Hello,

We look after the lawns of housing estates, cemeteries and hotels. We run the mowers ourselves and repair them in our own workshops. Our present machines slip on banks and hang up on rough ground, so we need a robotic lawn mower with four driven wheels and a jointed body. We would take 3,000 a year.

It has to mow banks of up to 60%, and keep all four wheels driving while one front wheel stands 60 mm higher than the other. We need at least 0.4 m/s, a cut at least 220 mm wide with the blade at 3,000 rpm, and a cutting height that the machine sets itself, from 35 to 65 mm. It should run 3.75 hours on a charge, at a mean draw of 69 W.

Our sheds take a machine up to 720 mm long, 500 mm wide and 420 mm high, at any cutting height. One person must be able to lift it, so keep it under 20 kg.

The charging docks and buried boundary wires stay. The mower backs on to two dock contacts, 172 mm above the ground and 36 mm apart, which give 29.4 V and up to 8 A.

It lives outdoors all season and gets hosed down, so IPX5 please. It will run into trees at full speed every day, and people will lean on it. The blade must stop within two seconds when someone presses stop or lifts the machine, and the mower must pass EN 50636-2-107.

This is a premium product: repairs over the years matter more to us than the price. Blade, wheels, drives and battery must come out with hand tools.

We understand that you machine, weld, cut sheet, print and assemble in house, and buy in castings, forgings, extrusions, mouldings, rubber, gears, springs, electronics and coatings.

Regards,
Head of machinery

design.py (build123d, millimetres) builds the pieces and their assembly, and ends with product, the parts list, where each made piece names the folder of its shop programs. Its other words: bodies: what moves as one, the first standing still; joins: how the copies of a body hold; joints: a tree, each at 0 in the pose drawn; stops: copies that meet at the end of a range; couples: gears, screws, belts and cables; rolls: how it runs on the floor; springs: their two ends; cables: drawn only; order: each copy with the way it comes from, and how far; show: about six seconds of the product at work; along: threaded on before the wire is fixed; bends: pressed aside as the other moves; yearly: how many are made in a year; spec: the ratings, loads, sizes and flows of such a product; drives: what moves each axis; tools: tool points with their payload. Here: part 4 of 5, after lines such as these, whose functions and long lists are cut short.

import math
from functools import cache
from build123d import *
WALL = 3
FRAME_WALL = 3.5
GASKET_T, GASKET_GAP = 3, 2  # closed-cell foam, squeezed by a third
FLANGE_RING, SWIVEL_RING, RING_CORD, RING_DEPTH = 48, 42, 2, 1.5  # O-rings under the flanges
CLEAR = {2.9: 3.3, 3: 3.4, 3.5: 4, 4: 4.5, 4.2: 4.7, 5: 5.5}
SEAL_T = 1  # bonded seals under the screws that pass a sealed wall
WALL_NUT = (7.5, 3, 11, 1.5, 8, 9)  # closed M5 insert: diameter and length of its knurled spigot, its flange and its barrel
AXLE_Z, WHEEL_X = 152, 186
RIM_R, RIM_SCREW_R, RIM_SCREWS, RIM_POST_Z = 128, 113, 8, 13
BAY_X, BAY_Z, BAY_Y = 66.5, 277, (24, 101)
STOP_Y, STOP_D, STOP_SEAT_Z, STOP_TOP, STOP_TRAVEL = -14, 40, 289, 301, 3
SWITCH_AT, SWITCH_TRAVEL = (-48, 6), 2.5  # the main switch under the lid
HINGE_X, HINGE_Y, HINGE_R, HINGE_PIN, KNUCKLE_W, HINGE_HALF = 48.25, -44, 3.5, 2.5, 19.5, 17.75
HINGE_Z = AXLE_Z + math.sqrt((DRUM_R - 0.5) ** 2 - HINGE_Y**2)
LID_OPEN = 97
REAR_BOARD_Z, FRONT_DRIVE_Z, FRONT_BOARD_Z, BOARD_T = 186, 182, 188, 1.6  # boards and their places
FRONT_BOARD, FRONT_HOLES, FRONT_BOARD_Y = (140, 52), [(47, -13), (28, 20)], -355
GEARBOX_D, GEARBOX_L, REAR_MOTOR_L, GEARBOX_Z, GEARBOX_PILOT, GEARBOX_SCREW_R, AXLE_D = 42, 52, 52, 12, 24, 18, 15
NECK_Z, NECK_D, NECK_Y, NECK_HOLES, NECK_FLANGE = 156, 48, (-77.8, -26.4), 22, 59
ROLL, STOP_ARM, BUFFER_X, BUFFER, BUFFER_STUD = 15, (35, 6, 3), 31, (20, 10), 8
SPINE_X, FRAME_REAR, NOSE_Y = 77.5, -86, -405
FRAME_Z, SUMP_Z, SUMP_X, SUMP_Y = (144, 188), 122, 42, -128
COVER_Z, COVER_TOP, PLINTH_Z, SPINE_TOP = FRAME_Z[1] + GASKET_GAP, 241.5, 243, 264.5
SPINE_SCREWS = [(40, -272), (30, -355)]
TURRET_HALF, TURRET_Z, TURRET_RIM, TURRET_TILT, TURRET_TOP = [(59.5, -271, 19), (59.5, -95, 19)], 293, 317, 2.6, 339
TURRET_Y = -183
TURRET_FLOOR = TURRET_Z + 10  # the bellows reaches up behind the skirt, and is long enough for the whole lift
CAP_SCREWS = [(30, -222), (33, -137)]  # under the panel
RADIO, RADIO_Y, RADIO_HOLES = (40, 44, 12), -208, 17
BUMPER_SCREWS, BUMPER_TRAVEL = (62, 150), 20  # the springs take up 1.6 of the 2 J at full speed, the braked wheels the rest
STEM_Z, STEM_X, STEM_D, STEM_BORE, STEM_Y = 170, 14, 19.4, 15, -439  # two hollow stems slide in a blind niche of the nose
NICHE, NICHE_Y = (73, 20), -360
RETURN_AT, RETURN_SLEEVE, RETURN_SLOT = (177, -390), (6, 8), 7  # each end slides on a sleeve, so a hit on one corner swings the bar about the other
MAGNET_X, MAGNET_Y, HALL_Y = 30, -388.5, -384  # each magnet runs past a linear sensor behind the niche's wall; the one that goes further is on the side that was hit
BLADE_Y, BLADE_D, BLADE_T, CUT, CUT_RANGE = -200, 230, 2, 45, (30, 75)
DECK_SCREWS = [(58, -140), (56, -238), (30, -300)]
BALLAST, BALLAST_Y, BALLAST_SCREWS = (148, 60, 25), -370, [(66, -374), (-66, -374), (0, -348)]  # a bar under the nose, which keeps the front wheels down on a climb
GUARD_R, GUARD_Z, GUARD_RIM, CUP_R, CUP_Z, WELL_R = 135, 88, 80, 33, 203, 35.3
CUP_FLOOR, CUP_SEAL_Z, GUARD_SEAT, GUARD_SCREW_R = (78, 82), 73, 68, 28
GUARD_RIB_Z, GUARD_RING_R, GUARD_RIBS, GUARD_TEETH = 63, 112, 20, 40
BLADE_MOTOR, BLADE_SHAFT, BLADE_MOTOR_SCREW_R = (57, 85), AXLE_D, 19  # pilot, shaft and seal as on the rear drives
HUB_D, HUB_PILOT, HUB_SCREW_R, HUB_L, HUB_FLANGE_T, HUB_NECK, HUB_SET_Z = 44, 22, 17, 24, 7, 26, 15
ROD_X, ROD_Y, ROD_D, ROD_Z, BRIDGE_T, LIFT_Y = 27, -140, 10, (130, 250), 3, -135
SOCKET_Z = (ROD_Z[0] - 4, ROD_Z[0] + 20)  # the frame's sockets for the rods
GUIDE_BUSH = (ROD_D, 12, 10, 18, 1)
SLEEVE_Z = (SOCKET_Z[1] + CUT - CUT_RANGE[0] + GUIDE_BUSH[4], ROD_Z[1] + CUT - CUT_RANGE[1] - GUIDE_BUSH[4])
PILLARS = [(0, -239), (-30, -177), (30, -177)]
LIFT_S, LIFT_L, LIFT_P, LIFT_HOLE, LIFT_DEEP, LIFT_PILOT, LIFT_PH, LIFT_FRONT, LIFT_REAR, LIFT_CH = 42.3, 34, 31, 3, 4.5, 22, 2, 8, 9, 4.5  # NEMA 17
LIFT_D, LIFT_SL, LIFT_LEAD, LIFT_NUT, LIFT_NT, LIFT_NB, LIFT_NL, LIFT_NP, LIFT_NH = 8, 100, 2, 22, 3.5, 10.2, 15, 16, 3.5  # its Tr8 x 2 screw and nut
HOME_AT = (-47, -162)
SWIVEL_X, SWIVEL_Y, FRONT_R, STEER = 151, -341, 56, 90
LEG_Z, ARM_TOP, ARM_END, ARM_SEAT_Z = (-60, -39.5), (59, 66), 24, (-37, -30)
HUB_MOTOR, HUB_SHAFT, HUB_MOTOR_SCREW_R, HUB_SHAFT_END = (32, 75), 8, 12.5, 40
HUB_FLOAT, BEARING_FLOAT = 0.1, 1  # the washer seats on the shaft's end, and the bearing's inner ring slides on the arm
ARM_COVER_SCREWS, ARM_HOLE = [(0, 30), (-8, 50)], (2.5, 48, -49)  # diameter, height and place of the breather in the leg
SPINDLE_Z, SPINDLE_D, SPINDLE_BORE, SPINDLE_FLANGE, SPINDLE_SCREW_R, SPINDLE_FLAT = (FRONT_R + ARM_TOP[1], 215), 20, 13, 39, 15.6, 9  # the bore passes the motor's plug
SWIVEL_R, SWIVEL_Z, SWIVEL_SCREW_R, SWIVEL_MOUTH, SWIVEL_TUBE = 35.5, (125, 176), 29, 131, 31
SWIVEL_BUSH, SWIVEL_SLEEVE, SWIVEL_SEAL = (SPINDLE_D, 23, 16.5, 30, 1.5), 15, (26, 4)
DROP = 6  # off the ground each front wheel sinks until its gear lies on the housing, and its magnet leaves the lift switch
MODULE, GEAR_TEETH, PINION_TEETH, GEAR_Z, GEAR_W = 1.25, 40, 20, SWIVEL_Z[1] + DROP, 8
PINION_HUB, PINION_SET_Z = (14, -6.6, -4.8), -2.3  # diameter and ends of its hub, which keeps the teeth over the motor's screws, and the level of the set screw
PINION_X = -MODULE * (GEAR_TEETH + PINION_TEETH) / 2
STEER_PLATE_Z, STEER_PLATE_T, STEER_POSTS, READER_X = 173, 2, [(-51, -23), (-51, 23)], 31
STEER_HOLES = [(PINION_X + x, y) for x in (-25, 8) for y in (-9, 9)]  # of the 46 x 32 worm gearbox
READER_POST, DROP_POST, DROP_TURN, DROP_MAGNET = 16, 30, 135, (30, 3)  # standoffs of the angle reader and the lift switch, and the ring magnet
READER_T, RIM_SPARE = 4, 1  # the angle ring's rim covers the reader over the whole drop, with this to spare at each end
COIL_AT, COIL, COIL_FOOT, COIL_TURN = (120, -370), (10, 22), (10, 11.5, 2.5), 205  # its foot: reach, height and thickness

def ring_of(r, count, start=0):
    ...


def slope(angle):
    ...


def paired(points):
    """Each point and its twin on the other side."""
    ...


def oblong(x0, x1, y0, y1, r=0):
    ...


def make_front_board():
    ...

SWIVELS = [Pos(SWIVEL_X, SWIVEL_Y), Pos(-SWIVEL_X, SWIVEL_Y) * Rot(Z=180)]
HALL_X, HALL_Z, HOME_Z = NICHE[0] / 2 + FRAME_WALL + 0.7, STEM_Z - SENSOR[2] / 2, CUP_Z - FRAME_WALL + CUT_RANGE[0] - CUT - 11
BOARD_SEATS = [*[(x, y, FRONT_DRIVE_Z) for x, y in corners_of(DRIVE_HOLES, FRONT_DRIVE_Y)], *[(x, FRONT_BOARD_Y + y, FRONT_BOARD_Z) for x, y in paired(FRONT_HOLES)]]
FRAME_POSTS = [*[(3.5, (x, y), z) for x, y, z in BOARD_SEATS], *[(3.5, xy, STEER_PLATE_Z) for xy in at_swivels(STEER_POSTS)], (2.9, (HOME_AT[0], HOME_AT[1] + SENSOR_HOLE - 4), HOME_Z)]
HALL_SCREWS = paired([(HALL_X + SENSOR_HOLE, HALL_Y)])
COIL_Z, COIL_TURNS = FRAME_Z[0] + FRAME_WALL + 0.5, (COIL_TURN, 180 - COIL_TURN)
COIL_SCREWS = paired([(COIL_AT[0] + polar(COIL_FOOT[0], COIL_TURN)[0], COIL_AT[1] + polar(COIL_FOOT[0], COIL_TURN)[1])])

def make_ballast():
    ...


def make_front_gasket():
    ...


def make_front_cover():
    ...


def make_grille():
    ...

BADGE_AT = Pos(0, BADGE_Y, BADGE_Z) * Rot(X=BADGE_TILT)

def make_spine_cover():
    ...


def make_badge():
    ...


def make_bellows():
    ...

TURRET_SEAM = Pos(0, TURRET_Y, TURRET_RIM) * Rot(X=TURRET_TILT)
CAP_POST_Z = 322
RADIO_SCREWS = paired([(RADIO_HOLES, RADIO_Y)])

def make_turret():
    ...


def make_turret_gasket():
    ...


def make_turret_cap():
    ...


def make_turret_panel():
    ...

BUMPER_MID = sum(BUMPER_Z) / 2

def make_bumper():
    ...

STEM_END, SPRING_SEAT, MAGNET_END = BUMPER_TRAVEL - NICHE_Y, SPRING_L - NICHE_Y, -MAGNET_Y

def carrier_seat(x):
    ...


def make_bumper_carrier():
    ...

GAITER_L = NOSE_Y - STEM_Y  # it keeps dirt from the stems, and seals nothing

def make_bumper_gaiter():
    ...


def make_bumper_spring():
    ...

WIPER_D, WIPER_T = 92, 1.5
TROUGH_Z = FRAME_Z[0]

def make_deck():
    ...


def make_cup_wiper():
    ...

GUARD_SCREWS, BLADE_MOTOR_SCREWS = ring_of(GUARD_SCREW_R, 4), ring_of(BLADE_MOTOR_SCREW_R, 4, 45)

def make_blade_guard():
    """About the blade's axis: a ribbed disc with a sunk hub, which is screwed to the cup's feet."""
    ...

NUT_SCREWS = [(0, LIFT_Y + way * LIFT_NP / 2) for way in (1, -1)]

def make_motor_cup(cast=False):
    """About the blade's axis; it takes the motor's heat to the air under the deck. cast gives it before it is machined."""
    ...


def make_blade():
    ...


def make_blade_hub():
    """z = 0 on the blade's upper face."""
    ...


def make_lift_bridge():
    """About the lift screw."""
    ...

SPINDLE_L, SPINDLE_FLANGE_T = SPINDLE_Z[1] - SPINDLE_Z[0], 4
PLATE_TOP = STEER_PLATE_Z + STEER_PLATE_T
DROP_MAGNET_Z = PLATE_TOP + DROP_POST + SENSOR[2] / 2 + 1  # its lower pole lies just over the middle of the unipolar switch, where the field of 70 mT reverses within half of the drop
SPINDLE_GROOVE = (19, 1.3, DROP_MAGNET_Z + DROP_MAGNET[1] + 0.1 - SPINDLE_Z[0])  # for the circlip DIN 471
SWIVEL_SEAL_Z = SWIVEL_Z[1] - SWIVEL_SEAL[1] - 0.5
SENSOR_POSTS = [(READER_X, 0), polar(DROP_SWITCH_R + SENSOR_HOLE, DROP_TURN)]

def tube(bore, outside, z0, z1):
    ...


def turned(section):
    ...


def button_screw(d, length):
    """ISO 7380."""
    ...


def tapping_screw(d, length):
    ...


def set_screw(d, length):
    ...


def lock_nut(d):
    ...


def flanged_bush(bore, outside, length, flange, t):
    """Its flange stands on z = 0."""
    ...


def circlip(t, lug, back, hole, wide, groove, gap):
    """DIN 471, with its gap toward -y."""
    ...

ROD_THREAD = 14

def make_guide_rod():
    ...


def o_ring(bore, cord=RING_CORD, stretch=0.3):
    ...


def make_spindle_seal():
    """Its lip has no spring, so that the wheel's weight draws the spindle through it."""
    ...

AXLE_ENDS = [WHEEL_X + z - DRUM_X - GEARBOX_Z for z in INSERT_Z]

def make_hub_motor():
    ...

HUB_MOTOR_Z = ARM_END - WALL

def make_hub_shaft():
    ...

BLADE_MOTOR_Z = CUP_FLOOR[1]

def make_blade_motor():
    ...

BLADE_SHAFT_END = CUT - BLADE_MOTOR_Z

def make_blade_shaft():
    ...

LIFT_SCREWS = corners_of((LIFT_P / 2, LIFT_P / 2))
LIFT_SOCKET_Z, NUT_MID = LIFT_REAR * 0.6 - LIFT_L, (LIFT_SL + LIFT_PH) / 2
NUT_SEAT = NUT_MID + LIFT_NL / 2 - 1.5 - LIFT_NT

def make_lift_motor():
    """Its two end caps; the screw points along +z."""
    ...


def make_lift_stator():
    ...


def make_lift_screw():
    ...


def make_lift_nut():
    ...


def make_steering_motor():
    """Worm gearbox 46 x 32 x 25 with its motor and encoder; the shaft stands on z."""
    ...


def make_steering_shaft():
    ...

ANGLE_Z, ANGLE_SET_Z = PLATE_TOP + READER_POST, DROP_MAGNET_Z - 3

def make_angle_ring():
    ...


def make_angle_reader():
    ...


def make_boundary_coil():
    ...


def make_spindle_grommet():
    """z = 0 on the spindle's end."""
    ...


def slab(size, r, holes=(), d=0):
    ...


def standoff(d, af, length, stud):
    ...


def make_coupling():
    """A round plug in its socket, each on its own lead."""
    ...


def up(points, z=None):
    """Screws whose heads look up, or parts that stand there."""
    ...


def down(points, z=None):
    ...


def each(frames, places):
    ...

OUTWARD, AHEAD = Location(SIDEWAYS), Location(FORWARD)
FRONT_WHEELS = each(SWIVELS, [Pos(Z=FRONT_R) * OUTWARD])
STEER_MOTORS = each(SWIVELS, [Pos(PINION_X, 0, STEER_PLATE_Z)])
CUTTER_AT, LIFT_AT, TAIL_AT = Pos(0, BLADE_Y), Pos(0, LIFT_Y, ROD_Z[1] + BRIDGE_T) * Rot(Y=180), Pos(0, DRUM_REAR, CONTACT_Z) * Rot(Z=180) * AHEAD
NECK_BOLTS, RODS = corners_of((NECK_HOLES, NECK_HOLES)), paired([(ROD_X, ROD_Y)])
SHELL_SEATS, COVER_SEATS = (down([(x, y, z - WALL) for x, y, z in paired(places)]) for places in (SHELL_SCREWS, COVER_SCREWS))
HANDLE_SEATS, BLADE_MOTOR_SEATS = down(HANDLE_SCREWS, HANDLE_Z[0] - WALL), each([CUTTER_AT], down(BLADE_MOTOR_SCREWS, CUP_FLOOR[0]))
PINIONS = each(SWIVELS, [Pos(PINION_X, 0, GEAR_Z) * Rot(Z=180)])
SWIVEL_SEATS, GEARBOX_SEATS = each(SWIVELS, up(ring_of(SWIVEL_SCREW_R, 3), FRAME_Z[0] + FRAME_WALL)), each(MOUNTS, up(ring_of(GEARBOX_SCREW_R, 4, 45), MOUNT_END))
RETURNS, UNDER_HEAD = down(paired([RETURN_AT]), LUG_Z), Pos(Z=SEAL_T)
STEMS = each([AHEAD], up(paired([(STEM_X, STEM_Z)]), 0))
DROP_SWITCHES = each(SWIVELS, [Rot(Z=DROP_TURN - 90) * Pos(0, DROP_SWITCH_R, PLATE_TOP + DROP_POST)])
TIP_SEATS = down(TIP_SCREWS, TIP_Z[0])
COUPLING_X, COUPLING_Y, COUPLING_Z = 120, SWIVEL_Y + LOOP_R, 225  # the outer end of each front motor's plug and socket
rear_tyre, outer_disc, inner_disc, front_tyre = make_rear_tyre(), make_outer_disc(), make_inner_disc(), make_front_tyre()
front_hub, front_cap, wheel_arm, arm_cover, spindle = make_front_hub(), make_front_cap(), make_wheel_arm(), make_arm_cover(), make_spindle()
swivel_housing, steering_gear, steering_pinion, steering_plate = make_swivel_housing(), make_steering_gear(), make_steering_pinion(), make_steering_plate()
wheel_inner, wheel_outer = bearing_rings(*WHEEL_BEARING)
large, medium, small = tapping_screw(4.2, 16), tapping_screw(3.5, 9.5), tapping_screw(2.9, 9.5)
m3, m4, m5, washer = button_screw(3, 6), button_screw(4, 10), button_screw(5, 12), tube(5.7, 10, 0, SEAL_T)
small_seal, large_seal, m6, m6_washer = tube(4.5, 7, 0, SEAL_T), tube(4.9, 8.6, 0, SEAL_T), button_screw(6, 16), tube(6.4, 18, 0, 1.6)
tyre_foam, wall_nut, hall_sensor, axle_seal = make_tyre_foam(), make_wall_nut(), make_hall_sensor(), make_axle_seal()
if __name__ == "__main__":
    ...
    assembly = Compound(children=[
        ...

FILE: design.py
        Location((0, 0, COVER_Z - GASKET_T)) * make_front_gasket(),  # Front gasket-1
        Location() * make_grille(),  # Grille-1
        Location() * make_front_cover(),  # Front cover-1
        *[place * large_seal for place in COVER_SEATS],  # Cover washer
        *[place * UNDER_HEAD * large for place in COVER_SEATS],  # Cover screw
        *[place * small_seal for place in TIP_SEATS],  # Tip washer
        *[place * UNDER_HEAD * tapping_screw(3.5, 50) for place in TIP_SEATS],  # Tip screw
        Location() * make_spine_cover(),  # Spine cover-1
        *[place * tapping_screw(3.5, 13) for place in down(paired(SPINE_SCREWS), PLINTH_Z - WALL)],  # Spine screw
        BADGE_AT * Pos(Z=1.5) * make_badge(),  # Badge-1
        Location((0, FRONT_BOARD_Y, FRONT_BOARD_Z)) * make_front_board(),  # Front board-1
        *[place * medium for place in up([(x, y, z + BOARD_T) for x, y, z in BOARD_SEATS])],  # Front board screw
        *[place * Rot(Z=turn) * make_boundary_coil() for place, turn in zip(up(paired([COIL_AT]), COIL_Z), COIL_TURNS)],  # Boundary coil
        *[place * small for place in up(COIL_SCREWS, COIL_Z + sum(COIL_FOOT[1:]))],  # Coil screw
        *[Pos(side * HALL_X, HALL_Y, HALL_Z) * Rot(Z=-90 * side) * hall_sensor for side in (1, -1)],  # Bump sensor
        Location((HOME_AT[0], HOME_AT[1] - 4, HOME_Z)) * hall_sensor,  # Hall sensor-1
        *[place * small for place in up([*[(*xy, HALL_Z + 3) for xy in HALL_SCREWS], (*FRAME_POSTS[-1][1], HOME_Z + 3)])],  # Sensor screw
        Location() * make_bumper(),  # Bumper-1
        Location() * make_bumper_carrier(),  # Bumper carrier-1
        *[place * large for place in each([AHEAD], down([(x, z, carrier_seat(x)) for x, z in paired([(x, BUMPER_MID) for x in BUMPER_SCREWS])]))],  # Bumper screw
        AHEAD * Pos(Z=-STEM_Y - GAITER_L) * make_bumper_gaiter(),  # Bumper gaiter-1
        *[place * Pos(Z=-NICHE_Y) * make_bumper_spring() for place in STEMS],  # Bumper spring
        *[place * tube(3.7, RETURN_SLEEVE[0], 0, RETURN_SLEEVE[1]) for place in RETURNS],  # Return sleeve
        *[place * Pos(Z=RETURN_SLEEVE[1]) * tube(3.7, 11, 0, 0.8) for place in RETURNS],  # Return washer
        *[place * Pos(Z=RETURN_SLEEVE[1] + 0.8) * tapping_screw(3.5, 19) for place in RETURNS],  # Return screw
        *[place * turned(oblong(0, 3, 0, 3)) for place in each([AHEAD], up(paired([(MAGNET_X, STEM_Z)]), MAGNET_END)) + up([HOME_AT], CUP_Z - FRAME_WALL - 3)],  # Magnet
        Location() * make_deck(),  # Deck-1
        *[place * tapping_screw(4.2, 13) for place in down(paired(DECK_SCREWS), TROUGH_Z - WALL)],  # Deck screw
        Location() * make_ballast(),  # Ballast-1
        *[place * large for place in down(BALLAST_SCREWS, FRAME_Z[0] - WALL)],  # Ballast screw
        Location((0, BLADE_Y, TROUGH_Z - WIPER_T + 0.15)) * make_cup_wiper(),  # Cup wiper-1
        *[place * make_guide_rod() for place in up(RODS, ROD_Z[0])],  # Guide rod
        *[place * washer for place in down(RODS, SOCKET_Z[0])],  # Rod washer
        *[place * UNDER_HEAD * m5 for place in down(RODS, SOCKET_Z[0])],  # Rod screw
        Location((0, LIFT_Y, ROD_Z[1])) * make_lift_bridge(),  # Lift bridge-1
        *[place * m5 for place in up(RODS, ROD_Z[1] + BRIDGE_T)],  # Bridge screw
        LIFT_AT * make_lift_motor(),  # Lift motor-1
        LIFT_AT * make_lift_stator(),  # Lift stator-1
        LIFT_AT * make_lift_screw(),  # Lift screw-1
        *[place * m3 for place in each([LIFT_AT], up(LIFT_SCREWS, BRIDGE_T))],  # Lift motor screw
        Location((0, LIFT_Y, CUP_Z - NUT_SEAT)) * make_lift_nut(),  # Lift nut-1
        *[place * button_screw(3, 10) for place in up(NUT_SCREWS, CUP_Z + LIFT_NT)],  # Nut screw
        CUTTER_AT * make_motor_cup(),  # Motor cup-1
        *[place * flanged_bush(*GUIDE_BUSH) for place in down(RODS, SLEEVE_Z[0]) + up(RODS, SLEEVE_Z[1])],  # Guide bush
        CUTTER_AT * Pos(Z=BLADE_MOTOR_Z) * make_blade_motor(),  # Blade motor-1

        CUTTER_AT * Pos(Z=BLADE_MOTOR_Z) * make_blade_shaft(),  # Blade shaft-1
        CUTTER_AT * Pos(Z=CUP_FLOOR[0]) * Rot(X=180) * axle_seal,  # Blade seal-1
        *[place * small_seal for place in BLADE_MOTOR_SEATS],  # Blade motor washer
        *[place * UNDER_HEAD * m4 for place in BLADE_MOTOR_SEATS],  # Blade motor screw
        CUTTER_AT * make_blade_guard(),  # Blade guard-1
        *[place * m5 for place in each([CUTTER_AT], down(GUARD_SCREWS, GUARD_RIB_Z))],  # Guard screw
        CUTTER_AT * Pos(Z=CUT + BLADE_T) * make_blade_hub(),  # Blade hub-1
        CUTTER_AT * Pos(BLADE_SHAFT / 2 + 5.5, 0, CUT + BLADE_T + HUB_SET_Z) * OUTWARD * set_screw(5, 6),  # Hub set screw-1
        CUTTER_AT * Pos(Z=CUT - 1.6) * m6_washer,  # Shaft washer-1
        CUTTER_AT * Pos(Z=CUT - 1.6) * Rot(X=180) * m6,  # Shaft screw-1
        CUTTER_AT * Pos(Z=CUT) * make_blade(),  # Blade-1
        *[place * button_screw(5, 8) for place in each([CUTTER_AT], down(ring_of(HUB_SCREW_R, 4), CUT))],  # Blade screw
        *[place * standoff(4, 7, TURRET_FLOOR - CUP_Z, 7) for place in up(PILLARS, CUP_Z)],  # Turret pillar
        Location((0, 0, SPINE_TOP)) * make_bellows(),  # Bellows-1
        Location() * make_turret(),  # Turret-1
        *[place * m4 for place in up(PILLARS, TURRET_FLOOR + 2.5)],  # Turret screw
        Location((0, RADIO_Y, TURRET_FLOOR + 11.5)) * slab(RADIO, 3, paired([(RADIO_HOLES, 0)]), CLEAR[2.9]),  # Radio module-1
        *[place * small for place in up(RADIO_SCREWS, TURRET_FLOOR + 14.5)],  # Radio screw
        TURRET_SEAM * Pos(0, -TURRET_Y, -GASKET_GAP) * make_turret_gasket(),  # Turret gasket-1
        Location() * make_turret_cap(),  # Turret cap-1
        *[place * medium for place in up(paired(CAP_SCREWS), CAP_POST_Z + 2.5)],  # Cap screw
        Location((0, 0, TURRET_TOP - 1.5)) * make_turret_panel(),  # Turret panel-1
        *[place * swivel_housing for place in SWIVELS],  # Swivel housing
        *[place * o_ring(SWIVEL_RING) for place in each(SWIVELS, [Pos(Z=FRAME_Z[0] - RING_DEPTH / 2)])],  # Swivel O-ring
        *[place * large_seal for place in SWIVEL_SEATS],  # Swivel washer
        *[place * UNDER_HEAD * m4 for place in SWIVEL_SEATS],  # Swivel screw
        *[place * flanged_bush(*SWIVEL_BUSH) for place in each(SWIVELS, down([(0, 0)], SWIVEL_MOUTH))],  # Swivel bush
        *[place * tube(SPINDLE_D + 0.04, SWIVEL_BUSH[1], SWIVEL_SEAL_Z - SWIVEL_SLEEVE, SWIVEL_SEAL_Z) for place in SWIVELS],  # Swivel sleeve
        *[place * make_spindle_seal() for place in each(SWIVELS, [Pos(Z=SWIVEL_SEAL_Z)])],  # Spindle seal
        *[place * spindle for place in each(SWIVELS, [Pos(Z=SPINDLE_Z[0])])],  # Spindle
        *[place * m4 for place in each(SWIVELS, up(ring_of(SPINDLE_SCREW_R, 4, 45), SPINDLE_Z[0] + SPINDLE_FLANGE_T))],  # Spindle screw
        *[place * make_angle_ring() for place in SWIVELS],  # Angle ring
        *[place * Pos(SPINDLE_FLAT + 4, 0, ANGLE_SET_Z) * OUTWARD * set_screw(3, 4) for place in SWIVELS],  # Ring set screw
        *[place * tube(SPINDLE_D, DROP_MAGNET[0], DROP_MAGNET_Z, DROP_MAGNET_Z + DROP_MAGNET[1]) for place in SWIVELS],  # Drop magnet
        *[place * steering_gear for place in each(SWIVELS, [Pos(Z=GEAR_Z)])],  # Steering gear
        *[place * circlip(1.2, 4, 2.6, 2, 4, SPINDLE_GROOVE[0], 3.6) for place in each(SWIVELS, [Pos(Z=SPINDLE_Z[0] + SPINDLE_GROOVE[2])])],  # Spindle circlip
        *[place * make_spindle_grommet() for place in each(SWIVELS, [Pos(Z=SPINDLE_Z[1])])],  # Spindle grommet
        *[place * steering_plate for place in each(SWIVELS, [Pos(Z=STEER_PLATE_Z)])],  # Steering plate
        *[place * medium for place in each(SWIVELS, up(STEER_POSTS, PLATE_TOP))],  # Plate screw
        *[place * standoff(3, 5.5, READER_POST, 8) for place in each(SWIVELS, up(SENSOR_POSTS[:1], PLATE_TOP))],  # Reader post
        *[place * standoff(3, 5.5, DROP_POST, 8) for place in each(SWIVELS, up(SENSOR_POSTS[1:], PLATE_TOP))],  # Switch post
        *[place * make_angle_reader() for place in each(SWIVELS, [Pos(Z=ANGLE_Z)])],  # Angle reader
        *[place * hall_sensor for place in DROP_SWITCHES],  # Drop switch
        *[place * button_screw(3, 8) for place in each(SWIVELS, up([(*SENSOR_POSTS[0], ANGLE_Z + READER_T), (*SENSOR_POSTS[1], PLATE_TOP + DROP_POST + 3)]))],  # Reader screw
        *[place * lock_nut(3) for place in each(SWIVELS, down(SENSOR_POSTS, STEER_PLATE_Z))],  # Reader nut
        *[place * make_steering_motor() for place in STEER_MOTORS],  # Steering motor
        *[place * Rot(Z=180) * make_steering_shaft() for place in STEER_MOTORS],  # Steering shaft
        *[place * m3 for place in each(SWIVELS, up(STEER_HOLES, PLATE_TOP))],  # Steering motor screw
        *[place * steering_pinion for place in PINIONS],  # Steering pinion
        *[place * Pos(10.5, 0, PINION_SET_Z) * OUTWARD * set_screw(3, 8) for place in PINIONS],  # Pinion set screw
        *[place * wheel_arm for place in FRONT_WHEELS],  # Wheel arm
        *[Pos(side * COUPLING_X, COUPLING_Y, COUPLING_Z) * Rot(Y=-90 * side) * make_coupling() for side in (1, -1)],  # Motor coupling
        *[place * arm_cover for place in each(FRONT_WHEELS, [Pos(Z=LEG_Z[0])])],  # Arm cover
        *[place * button_screw(3, 8) for place in each(FRONT_WHEELS, down(ARM_COVER_SCREWS, LEG_Z[0] - 2.5))],  # Arm cover screw
        *[place * make_hub_motor() for place in each(FRONT_WHEELS, [Pos(Z=HUB_MOTOR_Z)])],  # Front gearmotor
        *[place * make_hub_shaft() for place in each(FRONT_WHEELS, [Pos(Z=HUB_MOTOR_Z)])],  # Front axle
        *[place * button_screw(3, 8) for place in each(FRONT_WHEELS, up(ring_of(HUB_MOTOR_SCREW_R, 4, 45), ARM_END))],  # Front motor screw
        *[place * wheel_inner for place in each(FRONT_WHEELS, [Pos(Z=ARM_SEAT_Z[0])])],  # Wheel bearing inner
        *[place * wheel_outer for place in each(FRONT_WHEELS, [Pos(Z=ARM_SEAT_Z[0])])],  # Wheel bearing outer
        *[place * front_hub for place in FRONT_WHEELS],  # Front hub
        *[place * front_tyre for place in FRONT_WHEELS],  # Front tyre
        *[place * front_cap for place in FRONT_WHEELS],  # Front cap
        *[place * tube(4.3, 12, 0, 1) for place in each(FRONT_WHEELS, [Pos(Z=HUB_SHAFT_END + HUB_FLOAT)])],  # Hub washer
        *[place * m4 for place in each(FRONT_WHEELS, [Pos(Z=HUB_SHAFT_END + HUB_FLOAT + 1)])],  # Hub screw
    ])


def made(name, material, finish, **more):
    return {name: {"folder": name.lower().replace(" ", "_"), "material": material, "finish": finish, **more}}


def bought(names, what, **more):
    return {name: {"bought": what, **more} for name in names.split(", ")}


def screws(names, what):
    """A2 stainless. Metric threads have a lock nut or a dry locking patch, which also seals the holes that are tapped through."""
    return bought(names, what, finish="stainless steel")


def seals(names, size, grams):
    return bought(names, f"bonded seal {size} x {SEAL_T}, nitrile", material="stainless steel 304", finish="stainless steel", grams=grams)


def unit(name, what, material, finish, grams, **more):
    return {name: {"bought": what, "material": material, "finish": finish, "grams": grams, **more}}


def tapped(d, points, z0, z1, male=False, pitch=None):
    return [{"male": male, "d": d, "pitch": pitch or {3: 0.5, 4: 0.7, 5: 0.8, 6: 1}[d], "from": [*xy, z0], "to": [*xy, z1]} for xy in points]


def standoffs(name, d, length, stud, grams):
    return unit(name, f"hexagon standoff M{d} x {length}, male and female", "brass", "nickel", grams, threads=tapped(d, CENTRE, 0, -stud, True) + tapped(d, CENTRE, length, length - 2.5 * d))


def copies(name, count, first=1):
    return [f"{name}-{k}" for k in range(first, first + count)]


def half_of(side, **counts):
    """The copies of these pieces, so many of each, that belong to the left (0) or the right (1) side."""
    return [copy for name, count in counts.items() for copy in copies(name.replace("_", " "), count, side * count + 1)]


GLOSS, MATT, GREY, RUBBER, FOAM, CAST = "#101012 plastic", "#2c2c2e plastic", "#a6a8aa plastic", "black rubber", "black foam", "black paint"
REAR_DRIVE = "brushless planetary gear motor 42 mm, 24 V 35 W, 150:1, 31 rpm, 7.5 N m, with Hall encoder"
FRONT_DRIVE = "brushless planetary gear motor 32 mm, 24 V 18 W, 50:1, 85 rpm, 1.5 N m, with Hall encoder and a lead with a round plug, IP65"
BLADE_DRIVE = "brushless motor 57 mm, 24 V 125 W, 3000 rpm, 0.4 N m, shaft 15 mm, with Hall encoder, driver and electric brake, which brakes unless current flows in its isolated enable input"
STEER_DRIVE = "worm gear motor 24 V 30 rpm, 0.5 N m, 46 x 32, shaft 6 mm, with encoder"
LIFT_DRIVE = "lead screw stepper motor 17 x 34, Tr8 x 2, 100 long"
STOP_UNIT = "stop switch 16 mm, two opening contacts, spring return, IP67"
ANGLE_UNIT = "magnetic encoder ring and reader 38, bore 20, rim 12 wide, absolute 12 bit"
SWITCH_UNIT = "panel push button 16 mm, latching, flush, 3 A, IP67"
CENTRE = [(0, 0)]

PIECES = {
    **made("Rear tub", "PP-GF30", MATT), **made("Rear gasket", "foam", FOAM), **made("Rear shell", "ASA", GLOSS),
    **made("Trim left", "ASA", GREY), **made("Trim right", "ASA", GREY), **made("Lid", "ASA", MATT), **made("Hinge block", "ASA", MATT),
    **made("Stop button", "PC", "#d8202a plastic"), **made("Tail handle", "PP-GF30", MATT), **made("Contact block", "ASA", MATT),
    **made("Charging contact", "brass C260", "nickel"), **made("Battery pad", "foam", FOAM), **made("Battery clamp", "aluminium 5052-H32", "aluminium"),
    **made("Main board", "FR4", "green"), **made("Drive board", "FR4", "green"), **made("Front board", "FR4", "green"),
    **made("Motor mount", "aluminium A380", CAST), **made("Mudguard left", "PP", MATT), **made("Mudguard right", "PP", MATT),
    **made("Rear tyre", "rubber EPDM", RUBBER), **made("Tyre foam", "foam", FOAM), **made("Outer disc", "PP-GF30", MATT), **made("Inner disc", "PP-GF30", MATT),
    **made("Wheel insert", "stainless steel 303", "stainless steel"), **made("Hub cap", "ASA", GLOSS),
    **made("Neck", "aluminium A380", CAST), **made("Pivot tube", "stainless steel 304", "stainless steel"),
    **made("Pivot flange", "stainless steel 304", CAST), **made("Stop arm", "stainless steel 304", "stainless steel"),
    **made("Front frame", "PP-GF30", MATT), **made("Front gasket", "foam", FOAM), **made("Grille", "ASA", GLOSS), **made("Front cover", "ASA", GLOSS),
    **made("Spine cover", "ASA", GLOSS), **made("Badge", "ABS", "chrome"), **made("Bumper", "PP", MATT), **made("Bumper carrier", "PA6-GF30", MATT),
    **made("Bumper gaiter", "rubber EPDM", RUBBER), **made("Bumper spring", "stainless steel 304", "stainless steel"),
    **made("Deck", "PP", MATT), **made("Ballast", "stainless steel 304", "stainless steel"), **made("Cup wiper", "rubber EPDM", RUBBER),
    **made("Lift bridge", "stainless steel 304", "stainless steel"), **made("Motor cup", "aluminium A380", CAST), **made("Blade guard", "PP-GF30", MATT),
    **made("Blade hub", "aluminium 6061-T6", "aluminium"), **made("Blade", "stainless steel 420", "stainless steel"),
    **made("Bellows", "rubber EPDM", RUBBER), **made("Turret", "ASA", GLOSS), **made("Turret gasket", "foam", FOAM), **made("Turret cap", "ASA", MATT), **made("Turret panel", "ASA", MATT),
    **made("Swivel housing", "aluminium A380", CAST), **made("Spindle", "stainless steel 303", "stainless steel"),
    **made("Steering gear", "acetal (POM)", "white plastic"), **made("Steering pinion", "brass C360", "brass"), **made("Steering plate", "stainless steel 304", "stainless steel"),
    **made("Wheel arm", "aluminium A380", CAST), **made("Arm cover", "ASA", MATT), **made("Front hub", "PA6-GF30", MATT),
    **made("Front tyre", "rubber EPDM", RUBBER), **made("Front cap", "ASA", MATT),
    **screws("Shell screw, Cover screw, Bumper screw, Handle screw, Ballast screw", "TAPPING 4.2x16"), **screws("Clamp screw, Deck screw", "TAPPING 4.2x13"), **screws("Return screw", "TAPPING 3.5x19"),
    **screws("Disc screw, Spine screw", "TAPPING 3.5x13"), **screws("Rear board screw, Front board screw, Cap screw, Plate screw", "TAPPING 3.5x9.5"),
    **screws("Hinge screw, Sensor screw, Coil screw, Radio screw", "TAPPING 2.9x9.5"), **screws("Tip screw", "TAPPING 3.5x50"),
    **screws("Lift motor screw, Steering motor screw", "ISO7380 M3x6"), **screws("Arm cover screw, Front motor screw, Reader screw", "ISO7380 M3x8"), **screws("Nut screw", "ISO7380 M3x10"),
    **screws("Mudguard screw", "ISO7380 M4x8"), **screws("Gearbox screw, Turret screw, Swivel screw, Spindle screw, Hub screw, Blade motor screw", "ISO7380 M4x10"),
    **screws("Contact screw", "ISO7380 M4x20"), **screws("Blade screw", "ISO7380 M5x8"), **screws("Guard screw, Rod screw, Bridge screw", "ISO7380 M5x12"),
    **screws("Tub screw", "ISO7380 M5x16"), **screws("Pivot screw", "ISO10642 M5x16"),
    **screws("Axle screw, Shaft screw", "ISO7380 M6x16"), **screws("Hub set screw", "ISO4026 M5x6"), **screws("Pinion set screw", "ISO4026 M3x8"), **screws("Ring set screw", "ISO4026 M3x4"), **screws("Contact nut", "ISO10511 M4"), **screws("Reader nut", "ISO10511 M3"),
    **seals("Rod washer", "M5, 5.7 x 10", 0.3), **seals("Swivel washer, Shell washer, Cover washer, Handle washer", "M4, 4.9 x 8.6", 0.2), **seals("Gearbox washer, Blade motor washer, Tip washer", "M4, 4.5 x 7", 0.12),
    **bought("Tub insert, Frame insert", "closed heat-set insert M5 with a flange", material="brass", finish="brass", grams=3.6, threads=tapped(5, CENTRE, -WALL_NUT[1], WALL_NUT[5] - 1.5)),
    **bought("Rain electrode", "ISO2338 3x12", finish="stainless steel"), **bought("Buffer insert", "INSERT M5x8"), **bought("Magnet", "MAGNET 6x3"),
    **unit("Hinge pin", "knurled hinge pin 2.5 x 30, straight knurl 2.75 x 4 at one end", "stainless steel 303", "stainless steel", 1.1),
    **unit("Swivel bush", "flanged plain bush 20 x 23 x 16.5, flange 30, plastic", "filled pa6 with solid lubricant", "dark grey plastic", 3),
    **unit("Swivel sleeve", "plain bush 20 x 23 x 15, plastic", "filled pa6 with solid lubricant", "dark grey plastic", 2.2),
    **unit("Spindle seal", "shaft seal 20 x 26 x 4 without a spring, nbr", "rubber NBR", RUBBER, 1.5),
    **unit("Hub washer", "large washer ISO 7093 M4", "stainless steel 304", "stainless steel", 0.8),
    **bought("Axle washer, Shaft washer", "large washer ISO 7093 M6", material="stainless steel 304", finish="stainless steel", grams=2.8),
    **unit("Return washer", "large washer ISO 7093 M3.5", "stainless steel 304", "stainless steel", 0.5),
    **unit("Return sleeve", "spacer sleeve 3.7 x 6 x 8", "stainless steel 303", "stainless steel", 1.1), **unit("Contact sleeve", "spacer sleeve 4.2 x 6 x 10", "brass", "nickel", 1.2),
    **bought("Mount O-ring, Flange O-ring", "O-ring 48 x 2 NBR", material="rubber NBR", finish=RUBBER, grams=0.6),
    **bought("Axle seal, Blade seal", "rotary shaft seal 15 x 24 x 5, type A, nbr", material="rubber NBR", finish=RUBBER, grams=3),
    **unit("Swivel O-ring", "O-ring 42 x 2 NBR", "rubber NBR", RUBBER, 0.5), **unit("Pivot O-ring", "O-ring 30 x 2.5 NBR", "rubber NBR", RUBBER, 0.6),
    **unit("Contact O-ring", "O-ring 5.5 x 1.5 NBR", "rubber NBR", RUBBER, 0.1),
    **unit("Motor coupling", "round plug and socket, 8 poles, 3 A, 11 across, moulded on to their leads", "TPU", "black plastic", 8),
    **unit("Spindle grommet", "split push-in grommet for a 13 mm bore and a 4 mm cable", "rubber EPDM", RUBBER, 1.3),
    **unit("Vent", "screw-in pressure vent M12 x 1.5 with membrane and sealing ring, IP67", "PA6", "black plastic", 2, threads=tapped(12, CENTRE, 0, 8, True, 1.5)),
    **unit("Vent nut", "panel nut M12 x 1.5", "brass", "nickel", 2, threads=tapped(12, CENTRE, 0, 3, pitch=1.5)),
    **unit("Touchscreen", "touchscreen module 4.3 inch, 5 V 1 W, sealed, with adhesive back", "glass", "black glass", 70),
    **unit("Stop switch", STOP_UNIT, "PA6", "black plastic", 12, threads=tapped(16, CENTRE, 0, -16, True, 1)), **unit("Stop plunger", STOP_UNIT, "PA6", "black plastic", 1),
    **unit("Main switch", SWITCH_UNIT, "stainless steel 304", "stainless steel", 14, threads=tapped(16, CENTRE, 0, -15, True, 1)), **unit("Switch button", SWITCH_UNIT, "stainless steel 304", "stainless steel", 2),
    **unit("Switch nut", "panel nut M16 x 1", "brass", "nickel", 3, threads=tapped(16, CENTRE, 0, 3, pitch=1)),
    **unit("Ring terminal", "ring terminal M4, 1.5 to 2.5 mm2", "copper", "tin", 1),
    **unit("Battery", "lithium-ion battery 25.9 V 10.35 Ah, 260 Wh, with protection board, fuse and thermistor", "ABS", "blue plastic", 1300),
    **unit("Rear gearmotor", REAR_DRIVE, "steel", "steel", 840, threads=tapped(4, ring_of(GEARBOX_SCREW_R, 4, 45), 0, -8)),
    **unit("Rear axle", REAR_DRIVE, "steel", "steel", 80, threads=tapped(6, CENTRE, AXLE_ENDS[1] - 0.5, AXLE_ENDS[1] - 18)),
    **unit("Pivot bush", "flanged plain bush 30 x 34 x 26, flange 42, plastic", "filled pa6 with solid lubricant", "dark grey plastic", 9),
    **unit("Guide bush", "flanged plain bush 10 x 12 x 10, flange 18, plastic", "filled pa6 with solid lubricant", "dark grey plastic", 0.7),
    **unit("Pivot circlip", "shaft circlip DIN 471 28 x 1.5, groove 26.6 x 1.6", "spring steel", "blackened steel", 2.9, flexible=True),
    **unit("Spindle circlip", "shaft circlip DIN 471 20 x 1.2, groove 19 x 1.3", "spring steel", "blackened steel", 1.3, flexible=True),
    **unit("Roll buffer", "rubber buffer 20 x 10 with steel end plates, stud M5 x 8", "rubber", RUBBER, 11, threads=tapped(5, CENTRE, 0, -BUFFER_STUD, True)),
    **unit("Boundary coil", "pick-up coil on a ferrite rod 10 x 22, 100 mH, with screw foot and twisted pair", "ferrite", "black plastic", 8),
    **bought("Hall sensor, Drop switch", "Hall switch in a flanged case, 5 V, 20 mT, sealed", material="PA6", finish="black plastic", grams=3),
    **unit("Bump sensor", "linear Hall sensor in a flanged case, 3.3 V, 60 mV/mT, sealed", "PA6", "black plastic", 3),
    **unit("Drop magnet", "neodymium ring 30 x 20 x 3, magnetised through its thickness", "neodymium", "nickel", 8.8),
    **unit("Guide rod", "hardened and ground stainless shaft 10 x 120, tapped M5 at both ends", "stainless steel 420", "stainless steel", 69,
           threads=tapped(5, CENTRE, 0, ROD_THREAD) + tapped(5, CENTRE, ROD_Z[1] - ROD_Z[0], ROD_Z[1] - ROD_Z[0] - ROD_THREAD)),
    **unit("Lift motor", LIFT_DRIVE, "die-cast aluminium", "aluminium", 54, threads=tapped(LIFT_HOLE, LIFT_SCREWS, 0, -LIFT_DEEP)), **unit("Lift stator", LIFT_DRIVE, "laminated steel", "black paint", 160),
    **unit("Lift screw", LIFT_DRIVE, "stainless steel 304", "steel", 35, threads=tapped(LIFT_D, CENTRE, 3, LIFT_SL, True, LIFT_LEAD)),
    **unit("Lift nut", LIFT_DRIVE, "brass", "brass", 14, threads=tapped(LIFT_D, CENTRE, NUT_MID - LIFT_NL / 2, NUT_MID + LIFT_NL / 2, pitch=LIFT_LEAD)),
    **unit("Blade motor", BLADE_DRIVE, "steel", "black paint", 970, threads=tapped(4, ring_of(BLADE_MOTOR_SCREW_R, 4, 45), 0, 8)),
    **unit("Blade shaft", BLADE_DRIVE, "steel", "steel", 103, threads=tapped(6, CENTRE, BLADE_SHAFT_END, BLADE_SHAFT_END + 18)),
    **standoffs("Turret pillar", 4, TURRET_FLOOR - CUP_Z, 7, 34), **standoffs("Reader post", 3, READER_POST, 8, 3.4), **standoffs("Switch post", 3, DROP_POST, 8, 6.4),
    **unit("Radio module", "satellite, mobile and Bluetooth radio module with aerials, 5 V 2 W", "ABS", "grey plastic", 40),
    **unit("Angle ring", ANGLE_UNIT, "steel", "dark grey plastic", 78, threads=[{"male": False, "d": 3, "pitch": 0.5, "from": [13.5, 0, ANGLE_SET_Z], "to": [SPINDLE_D / 2, 0, ANGLE_SET_Z]}]),
    **unit("Angle reader", ANGLE_UNIT, "PA6", "black plastic", 2),
    **unit("Steering motor", STEER_DRIVE, "zinc alloy", "zinc alloy", 155, threads=tapped(3, [(x - PINION_X, y) for x, y in STEER_HOLES], 0, -5)), **unit("Steering shaft", STEER_DRIVE, "steel", "steel", 9),
    **unit("Front gearmotor", FRONT_DRIVE, "steel", "steel", 310, threads=tapped(3, ring_of(HUB_MOTOR_SCREW_R, 4, 45), 0, -6)),
    **unit("Front axle", FRONT_DRIVE, "steel", "steel", 12, threads=tapped(4, CENTRE, HUB_SHAFT_END + HUB_FLOAT - HUB_MOTOR_Z, HUB_SHAFT_END + HUB_FLOAT - 12 - HUB_MOTOR_Z)),
    **bought("Wheel bearing inner, Wheel bearing outer", "thin section ball bearing 40 x 52 x 7, radial, sealed, 3.4 kN", material="bearing steel 100Cr6", finish="steel", grams=16),
}

BODIES = {
    "rear": ["Rear tub-1"],
    "lid": ["Lid-1"],
    "button": ["Stop button-1", "Stop plunger-1"],
    "switch button": ["Switch button-1"],
    "front": ["Front frame-1", "Pivot tube-1", "Pivot flange-1", "Flange O-ring-1", "Stop arm-1", "Pivot circlip-1", "Front gasket-1", "Grille-1", "Front cover-1", "Spine cover-1", "Badge-1", "Front board-1",
              "Drive board-2", "Deck-1", "Ballast-1", "Cup wiper-1", "Lift bridge-1", "Lift motor-1", "Lift stator-1", "Bellows-1", "Hall sensor-1", *copies("Swivel O-ring", 2),
              *half_of(0, Frame_insert=4, Pivot_screw=4, Cover_washer=8, Cover_screw=8, Tip_washer=2, Tip_screw=2, Spine_screw=4, Front_board_screw=8, Boundary_coil=2, Bump_sensor=2, Sensor_screw=3, Deck_screw=6, Ballast_screw=3, Guide_rod=2,
                       Rod_screw=2, Bridge_screw=2, Lift_motor_screw=4, Swivel_housing=2, Swivel_screw=6, Swivel_bush=2, Swivel_sleeve=2, Spindle_seal=2, Steering_plate=2, Plate_screw=4,
                       Angle_reader=2, Drop_switch=2, Reader_post=2, Switch_post=2, Reader_screw=4, Motor_coupling=2,
                       Steering_motor=2, Steering_motor_screw=8, Reader_nut=4, Rod_washer=2, Swivel_washer=6, Coil_screw=2, Return_sleeve=2, Return_washer=2, Return_screw=2)],
    "bumper": ["Bumper-1", "Bumper carrier-1", "Bumper gaiter-1", *half_of(0, Bumper_screw=4, Bumper_spring=2, Magnet=2)],
    "cutter": ["Motor cup-1", "Lift nut-1", "Blade motor-1", "Blade seal-1", "Blade guard-1", "Turret-1", "Radio module-1", "Turret gasket-1", "Turret cap-1", "Turret panel-1", "Magnet-3",
               *half_of(0, Nut_screw=2, Guide_bush=4, Guard_screw=4, Blade_motor_washer=4, Blade_motor_screw=4, Turret_pillar=3, Turret_screw=3, Radio_screw=2, Cap_screw=4)],
    "lift screw": ["Lift screw-1"],
    "blade": ["Blade-1", "Blade shaft-1", "Blade hub-1", "Hub set screw-1", "Shaft washer-1", "Shaft screw-1", *copies("Blade screw", 4)],
}
JOINTS = [
    {"name": "body roll", "type": "hinge", "on": "rear", "moves": "front", "at": [0, NECK_Y[0], NECK_Z], "axis": [0, 1, 0], "range": [-ROLL, ROLL], "holds_by": "load", "lifted": True},
    {"name": "lid", "type": "hinge", "on": "rear", "moves": "lid", "at": [0, HINGE_Y, HINGE_Z], "axis": [1, 0, 0], "range": [0, LID_OPEN], "holds_by": "hand"},
    # The button is held up by the return spring inside its switch
    {"name": "stop", "type": "slide", "on": "rear", "moves": "button", "at": [0, STOP_Y, STOP_SEAT_Z], "axis": [0, 0, -1], "range": [0, STOP_TRAVEL], "holds_by": ["Stop switch-1", "Stop plunger-1"]},
    {"name": "main switch", "type": "slide", "on": "rear", "moves": "switch button", "at": [*SWITCH_AT, BAY_Z], "axis": [0, 0, -1], "range": [0, SWITCH_TRAVEL], "holds_by": ["Main switch-1", "Switch button-1"]},
    # The bumper also swings about either end by three degrees
    {"name": "bump", "type": "slide", "on": "front", "moves": "bumper", "at": [0, NOSE_Y, STEM_Z], "axis": [0, 1, 0], "range": [0, BUMPER_TRAVEL]},
    {"name": "cutting height", "type": "slide", "on": "front", "moves": "cutter", "at": [0, ROD_Y, CUP_Z], "axis": [0, 0, 1], "range": [end - CUT for end in CUT_RANGE]},
    {"name": "lift screw", "type": "hinge", "on": "front", "moves": "lift screw", "at": [0, LIFT_Y, ROD_Z[1]], "axis": [0, 0, 1]},
    {"name": "blade", "type": "hinge", "on": "cutter", "moves": "blade", "at": [0, BLADE_Y, BLADE_MOTOR_Z], "axis": [0, 0, 1]},
]
STOPS = [
    {"joint": "lid", "at": LID_OPEN, "between": ["Lid-1", "Hinge block-1"]},
    {"joint": "body roll", "at": ROLL, "between": ["Stop arm-1", "Roll buffer-1"]}, {"joint": "body roll", "at": -ROLL, "between": ["Stop arm-1", "Roll buffer-2"]},
    {"joint": "bump", "at": 0, "between": ["Bumper carrier-1", "Return sleeve-1"]}, {"joint": "bump", "at": BUMPER_TRAVEL, "between": ["Bumper carrier-1", "Front frame-1"]},
    {"joint": "cutting height", "at": CUT_RANGE[0] - CUT, "between": ["Guide bush-1", "Front frame-1"]}, {"joint": "cutting height", "at": CUT_RANGE[1] - CUT, "between": ["Guide bush-3", "Lift bridge-1"]},
]
COUPLES = [{"follows": "lift screw", "drive": "cutting height", "ratio": -360 / LIFT_LEAD, "between": ["Lift screw-1", "Lift nut-1"], "unit": True}]
DRIVES = [
    {"joint": "blade", "by": ["Blade motor-1", "Blade shaft-1"], "rated": 0.4, "peak": 0.8, "speed": 18000},
    {"joint": "cutting height", "by": ["Lift motor-1", "Lift screw-1"], "rated": 120, "peak": 200, "speed": 3},
]
JOINS = [
    ["Pivot tube-1", "Pivot flange-1", "weld"], ["Bumper gaiter-1", "Bumper carrier-1", "press"],  # the gaiter, like the front tyres, is stretched on
    *[[copy, "Motor cup-1", "press"] for copy in ["Blade seal-1", *copies("Guide bush", 4)]],
    # The knurled inserts are melted in
    *[[copy, "Rear tub-1", "press"] for copy in half_of(0, Tub_insert=12, Buffer_insert=2)], *[[copy, "Front frame-1", "press"] for copy in copies("Frame insert", 4)],
    # Adhesive foam tape or backing; the turret's panel is a label over the cap's screws, and is renewed when the turret is opened
    ["Touchscreen-1", "Rear shell-1", "glue"], ["Trim left-1", "Rear shell-1", "glue"], ["Trim right-1", "Rear shell-1", "glue"], ["Badge-1", "Spine cover-1", "glue"],
    ["Turret panel-1", "Turret cap-1", "glue"], ["Battery pad-1", "Battery clamp-1", "glue"], ["Rear gasket-1", "Rear shell-1", "glue"],
    ["Front gasket-1", "Front cover-1", "glue"], ["Turret gasket-1", "Turret-1", "glue"],
    # Elastic sealant; front cover, grille, spine cover, bellows and turret come off as one
    ["Grille-1", "Front cover-1", "glue"], ["Spine cover-1", "Front cover-1", "glue"], ["Bellows-1", "Spine cover-1", "glue"],
    # Epoxy
    ["Stop button-1", "Stop plunger-1", "glue"], ["Magnet-3", "Motor cup-1", "glue"],
]

for side, (word, sign) in enumerate((("left", 1), ("right", -1))):
    k = side + 1
    BODIES |= {
        f"{word} rear wheel": half_of(side, Rear_tyre=1, Tyre_foam=1, Outer_disc=1, Inner_disc=1, Wheel_insert=1, Hub_cap=1, Disc_screw=RIM_SCREWS, Axle_washer=1, Axle_screw=1, Rear_axle=1),
        f"{word} swivel": half_of(side, Wheel_arm=1, Spindle=1, Spindle_screw=4, Angle_ring=1, Ring_set_screw=1, Drop_magnet=1, Steering_gear=1, Spindle_circlip=1, Arm_cover=1,
                                  Arm_cover_screw=2, Front_gearmotor=1, Front_motor_screw=4, Wheel_bearing_inner=1, Spindle_grommet=1),
        f"{word} pinion": half_of(side, Steering_pinion=1, Steering_shaft=1, Pinion_set_screw=1),
        f"{word} front wheel": half_of(side, Front_tyre=1, Front_hub=1, Front_cap=1, Front_axle=1, Wheel_bearing_outer=1, Hub_washer=1, Hub_screw=1),
    }
    JOINTS += [
        {"name": f"{word} rear wheel", "type": "hinge", "on": "rear", "moves": f"{word} rear wheel", "at": [sign * WHEEL_X, 0, AXLE_Z], "axis": [1, 0, 0]},
        {"name": f"{word} swivel", "type": "turn-slide", "on": "front", "moves": f"{word} swivel", "at": [sign * SWIVEL_X, SWIVEL_Y, FRAME_Z[0]], "axis": [0, 0, 1],
         "range": {"turn": [-STEER, STEER], "slide": [-DROP, 0]}, "holds_by": "load", "lifted": True},
        {"name": f"{word} pinion", "type": "hinge", "on": "front", "moves": f"{word} pinion", "at": [sign * (SWIVEL_X + PINION_X), SWIVEL_Y, GEAR_Z], "axis": [0, 0, 1]},
        {"name": f"{word} front wheel", "type": "hinge", "on": f"{word} swivel", "moves": f"{word} front wheel", "at": [sign * SWIVEL_X, SWIVEL_Y, FRONT_R], "axis": [1, 0, 0]},
    ]
    COUPLES.append({"follows": f"{word} pinion", "drive": f"{word} swivel.turn", "ratio": -GEAR_TEETH / PINION_TEETH, "between": [f"Steering pinion-{k}", f"Steering gear-{k}"]})
    DRIVES += [
        {"joint": f"{word} rear wheel", "by": [f"Rear gearmotor-{k}", f"Rear axle-{k}"], "rated": 7.5, "peak": 15, "speed": 188},
        {"joint": f"{word} front wheel", "by": [f"Front gearmotor-{k}", f"Front axle-{k}"], "rated": 1.5, "peak": 3, "speed": 510},
        {"joint": f"{word} swivel.turn", "by": [f"Steering motor-{k}", f"Steering shaft-{k}"], "rated": 0.95, "peak": 1.9, "speed": 90},
    ]
    JOINS += [[f"{a}-{k}", f"{b}-{k}", how] for a, b, how in (
        ("Outer disc", "Wheel insert", "overmould"), ("Hub cap", "Outer disc", "snap"), ("Axle seal", "Motor mount", "press"), ("Hinge pin", "Hinge block", "press"),
        ("Swivel bush", "Swivel housing", "press"), ("Swivel sleeve", "Swivel housing", "press"), ("Spindle seal", "Swivel housing", "press"), ("Wheel bearing outer", "Front hub", "press"),
        ("Front tyre", "Front hub", "press"), ("Front cap", "Front hub", "snap"), ("Spindle grommet", "Spindle", "press"))]
    JOINS += [[f"Pivot bush-{k}", "Neck-1", "press"], [f"Rain electrode-{k}", "Rear shell-1", "glue"], [f"Magnet-{k}", "Bumper carrier-1", "glue"]]
    STOPS += [{"joint": f"{word} swivel.slide", "at": 0, "between": [f"Spindle-{k}", f"Swivel bush-{k}"]}, {"joint": f"{word} swivel.slide", "at": -DROP, "between": [f"Steering gear-{k}", f"Swivel housing-{k}"]}]

# ---- Order of assembly
ABOVE, BELOW, FRONT, REAR = [0, 0, 1], [0, 0, -1], [0, -1, 0], [0, 1, 0]


def put(names, way=None, travel=60, **more):
    names = [names] if isinstance(names, str) else names
    return {"put": names, **({"from": way, "travel": travel} if way else {}), **more}


def rear_drive(side):
    out, back, k = [1 - 2 * side, 0, 0], [2 * side - 1, 0, 0], side + 1
    return [{"group": f"rear drive {k}", "steps": [put(f"Motor mount-{k}"), put(f"Axle seal-{k}", out, 20), put(half_of(side, Rear_gearmotor=1, Rear_axle=1), back, 70),
                                                   put(half_of(side, Gearbox_washer=4), out, 10), put(half_of(side, Gearbox_screw=4), out, 20), put(f"Mount O-ring-{k}", back, 110)]},
            put(f"@rear drive {k}", out, 110), put(half_of(side, Tub_screw=4), out, 25)]


def rear_wheel(side):
    out, back, k = [1 - 2 * side, 0, 0], [2 * side - 1, 0, 0], side + 1
    return [put(f"Mudguard {('left', 'right')[side]}-1", out, 60), put(half_of(side, Mudguard_screw=2), out, 20),
            {"group": f"rear wheel {k}", "steps": [put(f"Wheel insert-{k}"), put(f"Outer disc-{k}", out, 40), put(f"Rear tyre-{k}", back, 75), put(f"Tyre foam-{k}", back, 60),
                                                   put(f"Inner disc-{k}", back, 60), put(half_of(side, Disc_screw=RIM_SCREWS), back, 60)]},
            put(f"@rear wheel {k}", out, 90), put(f"Axle washer-{k}", out, 20), put(f"Axle screw-{k}", out, 30), put(f"Hub cap-{k}", out, 20)]


def front_unit(side):
    out, back, k = [1 - 2 * side, 0, 0], [2 * side - 1, 0, 0], side + 1
    return [{"group": f"wheel arm {k}", "steps": [  # the motor's plug goes up the spindle's bore, and its lead into the arm's groove, before the spindle is screwed on
                put(f"Wheel arm-{k}"), put(half_of(side, Front_gearmotor=1, Front_axle=1), back, 110), put(half_of(side, Front_motor_screw=4), out, 25),
                put(f"Spindle-{k}", ABOVE, 20), put(half_of(side, Spindle_screw=4), ABOVE, 20), put(f"Arm cover-{k}", back, 30), put(half_of(side, Arm_cover_screw=2), back, 20)]},
            {"group": f"swivel {k}", "steps": [put(f"Swivel housing-{k}"), put(f"Swivel bush-{k}", BELOW, 30), put(f"Swivel sleeve-{k}", ABOVE, 25), put(f"Spindle seal-{k}", ABOVE, 10), put(f"Swivel O-ring-{k}", ABOVE, 40)]},
            put(f"@swivel {k}", BELOW, 40), put(half_of(side, Swivel_washer=3), ABOVE, 50), put(half_of(side, Swivel_screw=3), ABOVE, 50), put(f"@wheel arm {k}", BELOW, 95),
            {"group": f"steering {k}", "steps": [put(f"Steering plate-{k}"), put(half_of(side, Steering_motor=1, Steering_shaft=1), BELOW, 25), put(half_of(side, Steering_motor_screw=4), ABOVE, 20),
                                                 put(f"Steering pinion-{k}", ABOVE, 20), put(f"Pinion set screw-{k}", back, 15),
                                                 put(half_of(side, Reader_post=1, Switch_post=1), ABOVE, 20), put(half_of(side, Reader_nut=2), BELOW, 12)]},
            put(f"@steering {k}", ABOVE, 80), put(half_of(side, Plate_screw=2), ABOVE, 30), put(f"Steering gear-{k}", ABOVE, 40), put(f"Angle ring-{k}", ABOVE, 30), put(f"Ring set screw-{k}", out, 10),
            put(f"Drop magnet-{k}", ABOVE, 20), put(f"Spindle circlip-{k}", ABOVE, 20), put(f"Spindle grommet-{k}", ABOVE, 20),
            put(half_of(side, Angle_reader=1, Drop_switch=1), ABOVE, 25), put(half_of(side, Reader_screw=2), ABOVE, 25), put(f"Motor coupling-{k}", ABOVE, 20)]


def front_wheel(side):
    out, back, k = [1 - 2 * side, 0, 0], [2 * side - 1, 0, 0], side + 1
    return [{"group": f"front wheel {k}", "steps": [put(f"Front hub-{k}"), put(half_of(side, Wheel_bearing_inner=1, Wheel_bearing_outer=1), back, 15), put(f"Front tyre-{k}", out, 85)]},
            put(f"@front wheel {k}", out, 100), put(f"Hub washer-{k}", out, 30), put(f"Hub screw-{k}", out, 30), put(f"Front cap-{k}", out, 30)]


FRONT_MODULE = [
    put("Front frame-1"), put(copies("Frame insert", 4), path=[[0, -8, 0], [0, 0, 80]]),
    {"group": "pivot", "steps": [put("Pivot flange-1"), put("Pivot tube-1", REAR, 30)]}, put("Flange O-ring-1", REAR, 10), put("@pivot", REAR, 30), put(copies("Pivot screw", 4), REAR, 25),
    put(copies("Boundary coil", 2), ABOVE, 50), put(copies("Coil screw", 2), ABOVE, 50), *front_unit(0), *front_unit(1),
    {"group": "bumper", "steps": [put("Bumper carrier-1"), put(copies("Magnet", 2), REAR, 10), put("Bumper-1", FRONT, 40), put(copies("Bumper screw", 4), REAR, 20),
                                  put("Bumper gaiter-1", REAR, 65), put(copies("Bumper spring", 2), REAR, 45)]},
    put("@bumper", FRONT, 65), *[put(copies(f"Return {name}", 2), BELOW, 25) for name in ("sleeve", "washer", "screw")],
    put(["Hall sensor-1", *copies("Bump sensor", 2)], ABOVE, 50), put(copies("Sensor screw", 3), ABOVE, 50),
    put(copies("Guide rod", 2), ABOVE, 80), put(copies("Rod washer", 2), BELOW, 10), put(copies("Rod screw", 2), BELOW, 30),
    {"group": "cup", "steps": [put("Motor cup-1"), put("Blade seal-1", BELOW, 20), put(copies("Guide bush", 2), BELOW, 20), put(copies("Guide bush", 2, 3), ABOVE, 20),
                               put("Magnet-3", BELOW, 20), put("Lift nut-1", ABOVE, 30), put(copies("Nut screw", 2), ABOVE, 30), put(["Blade motor-1", "Blade shaft-1"], ABOVE, 170),
                               put(copies("Blade motor washer", 4), BELOW, 20), put(copies("Blade motor screw", 4), BELOW, 25)]},
    put("@cup", ABOVE, 210), put(copies("Turret pillar", 3), ABOVE, 30),
    {"group": "lift", "steps": [put("Lift bridge-1"), put(["Lift motor-1", "Lift stator-1", "Lift screw-1"], ABOVE, 110), put(copies("Lift motor screw", 4), BELOW, 15)]},
    put("@lift", ABOVE, 150), put(copies("Bridge screw", 2), ABOVE, 50), put(["Drive board-2", "Front board-1"], ABOVE, 60), put(copies("Front board screw", 8), ABOVE, 30),
    {"group": "front covers", "steps": [put("Front cover-1"), put("Grille-1", BELOW, 60), put("Spine cover-1", ABOVE, 20), put(copies("Spine screw", 4), BELOW, 60), put("Badge-1", ABOVE, 20),
                                        put("Front gasket-1", BELOW, 10)]},
    put("@front covers", ABOVE, 120), put(copies("Cover washer", 8), BELOW, 100), put(copies("Cover screw", 8), BELOW, 100),
    put(copies("Tip washer", 2), BELOW, 60), put(copies("Tip screw", 2), BELOW, 94),
    put("Bellows-1", ABOVE, 40), put("Turret-1", ABOVE, 30), put(copies("Turret screw", 3), ABOVE, 50),
    put("Radio module-1", ABOVE, 40), put(copies("Radio screw", 2), ABOVE, 40), put("Turret gasket-1", ABOVE, 30),
    put("Turret cap-1", ABOVE, 30), put(copies("Cap screw", 4), ABOVE, 30), put("Turret panel-1", ABOVE, 10),
    put("Cup wiper-1", BELOW, 100), put("Deck-1", BELOW, 200), put(copies("Deck screw", 6), BELOW, 30),
    put("Ballast-1", BELOW, 40), put(copies("Ballast screw", 3), BELOW, 50), *front_wheel(0), *front_wheel(1),
    put("Blade hub-1", BELOW, 40), put("Shaft washer-1", BELOW, 10), put("Shaft screw-1", BELOW, 20), put("Hub set screw-1", [1, 0, 0], 12),
    put("Blade guard-1", BELOW, 70), put(copies("Guard screw", 4), BELOW, 50), put("Blade-1", BELOW, 20), put(copies("Blade screw", 4), BELOW, 20),
]
ORDER = [
    put("Rear tub-1"), put(copies("Buffer insert", 2), ABOVE, 140),
    *[put(copies("Tub insert", 4, first), path=[way, [0, 0, 140]]) for first, way in ((1, [-4, 0, 0]), (5, [4, 0, 0]), (9, [0, 4, 0]))], put("Vent-1", BELOW, 20), put("Vent nut-1", ABOVE, 110), *rear_drive(0), *rear_drive(1),
    {"group": "neck", "steps": [put("Neck-1"), put("Pivot bush-1", FRONT, 30), put("Pivot O-ring-1", REAR, 30), put("Pivot bush-2", REAR, 30), put("Mount O-ring-3", REAR, 30)]},
    put(copies("Roll buffer", 2), ABOVE, 140), put("@neck", FRONT, 45), put(copies("Tub screw", 4, 9), FRONT, 35),
    put(copies("Contact sleeve", 2), REAR, 20), put(copies("Contact O-ring", 2), REAR, 20), put("Contact block-1", REAR, 20), put(copies("Charging contact", 2), REAR, 20),
    put(copies("Contact screw", 2), REAR, 30), put(copies("Ring terminal", 2), FRONT, 12), put(copies("Contact nut", 2), FRONT, 12),
    {"group": "front module", "steps": FRONT_MODULE}, put("@front module", FRONT, 80), put("Stop arm-1", REAR, 12), put("Pivot circlip-1", REAR, 10),
    put("Battery-1", ABOVE, 170), {"group": "clamp", "steps": [put("Battery clamp-1"), put("Battery pad-1", BELOW, 10)]}, put("@clamp", ABOVE, 110), put(copies("Clamp screw", 2), ABOVE, 110),
    put(["Main board-1", "Drive board-1"], ABOVE, 90), put(copies("Rear board screw", 8), ABOVE, 90),
    {"group": "shell", "steps": [
        put("Rear shell-1"), put(["Stop switch-1", "Stop plunger-1"], ABOVE, 45), put(["Main switch-1", "Switch button-1"], ABOVE, 60), put(copies("Switch nut", 2), BELOW, 95),
        put("Touchscreen-1", ABOVE, 40), put(copies("Hinge block", 2), ABOVE, 30),
        put(copies("Hinge screw", 4), ABOVE, 30), put("Lid-1", ABOVE, 30), *[put(f"Hinge pin-{k}", path=[[sign * -HINGE_X, 0, 0], [0, 0, 30]]) for k, sign in ((1, 1), (2, -1))],
        put(copies("Rain electrode", 2), ABOVE, 30), put("Stop button-1", ABOVE, 20), put(["Trim left-1", "Trim right-1"], ABOVE, 20), put("Tail handle-1", ABOVE, 30),
        put(copies("Handle washer", 2), BELOW, 30), put(copies("Handle screw", 2), BELOW, 40), put("Rear gasket-1", BELOW, 10)]},
    put("@shell", ABOVE, 90), put(copies("Shell washer", 8), BELOW, 180), put(copies("Shell screw", 8), BELOW, 180), *rear_wheel(0), *rear_wheel(1),
]

# ---- Wiring

def cable(d, finish, *way):
    """A cable round corners, bent to 3.2 diameters where there is room; a body's name stands before the corners that ride on it."""
    corners, body = [], None
    for item in way:
        if isinstance(item, str):
            body = item
        else:
            corners.append((body, Vector(item)))
    legs = [b - a for (_, a), (_, b) in zip(corners, corners[1:])]
    stations = [(*corners[0], legs[0])]
    for (body, corner), before, after in zip(corners[1:], legs, legs[1:]):
        reach = 3.2 * d * slope(before.get_angle(after) / 2)
        stations += [(body, corner - before.normalized() * reach, before), (body, corner + after.normalized() * reach, after)]
    stations.append((*corners[-1], legs[-1]))
    return {"d": d, "finish": finish, "through": [[body, [round(v, 1) for v in at], [round(v, 3) for v in leg.normalized()]] for body, at, leg in stations]}


def plug(plugs, middle, z):
    """The last two corners of a cable that comes down from a level into a board's socket."""
    return lambda name, level, x=0, y=0: [(plugs[name][0] + x, plugs[name][1] + middle + y, height) for height in (level, z + BOARD_T)]
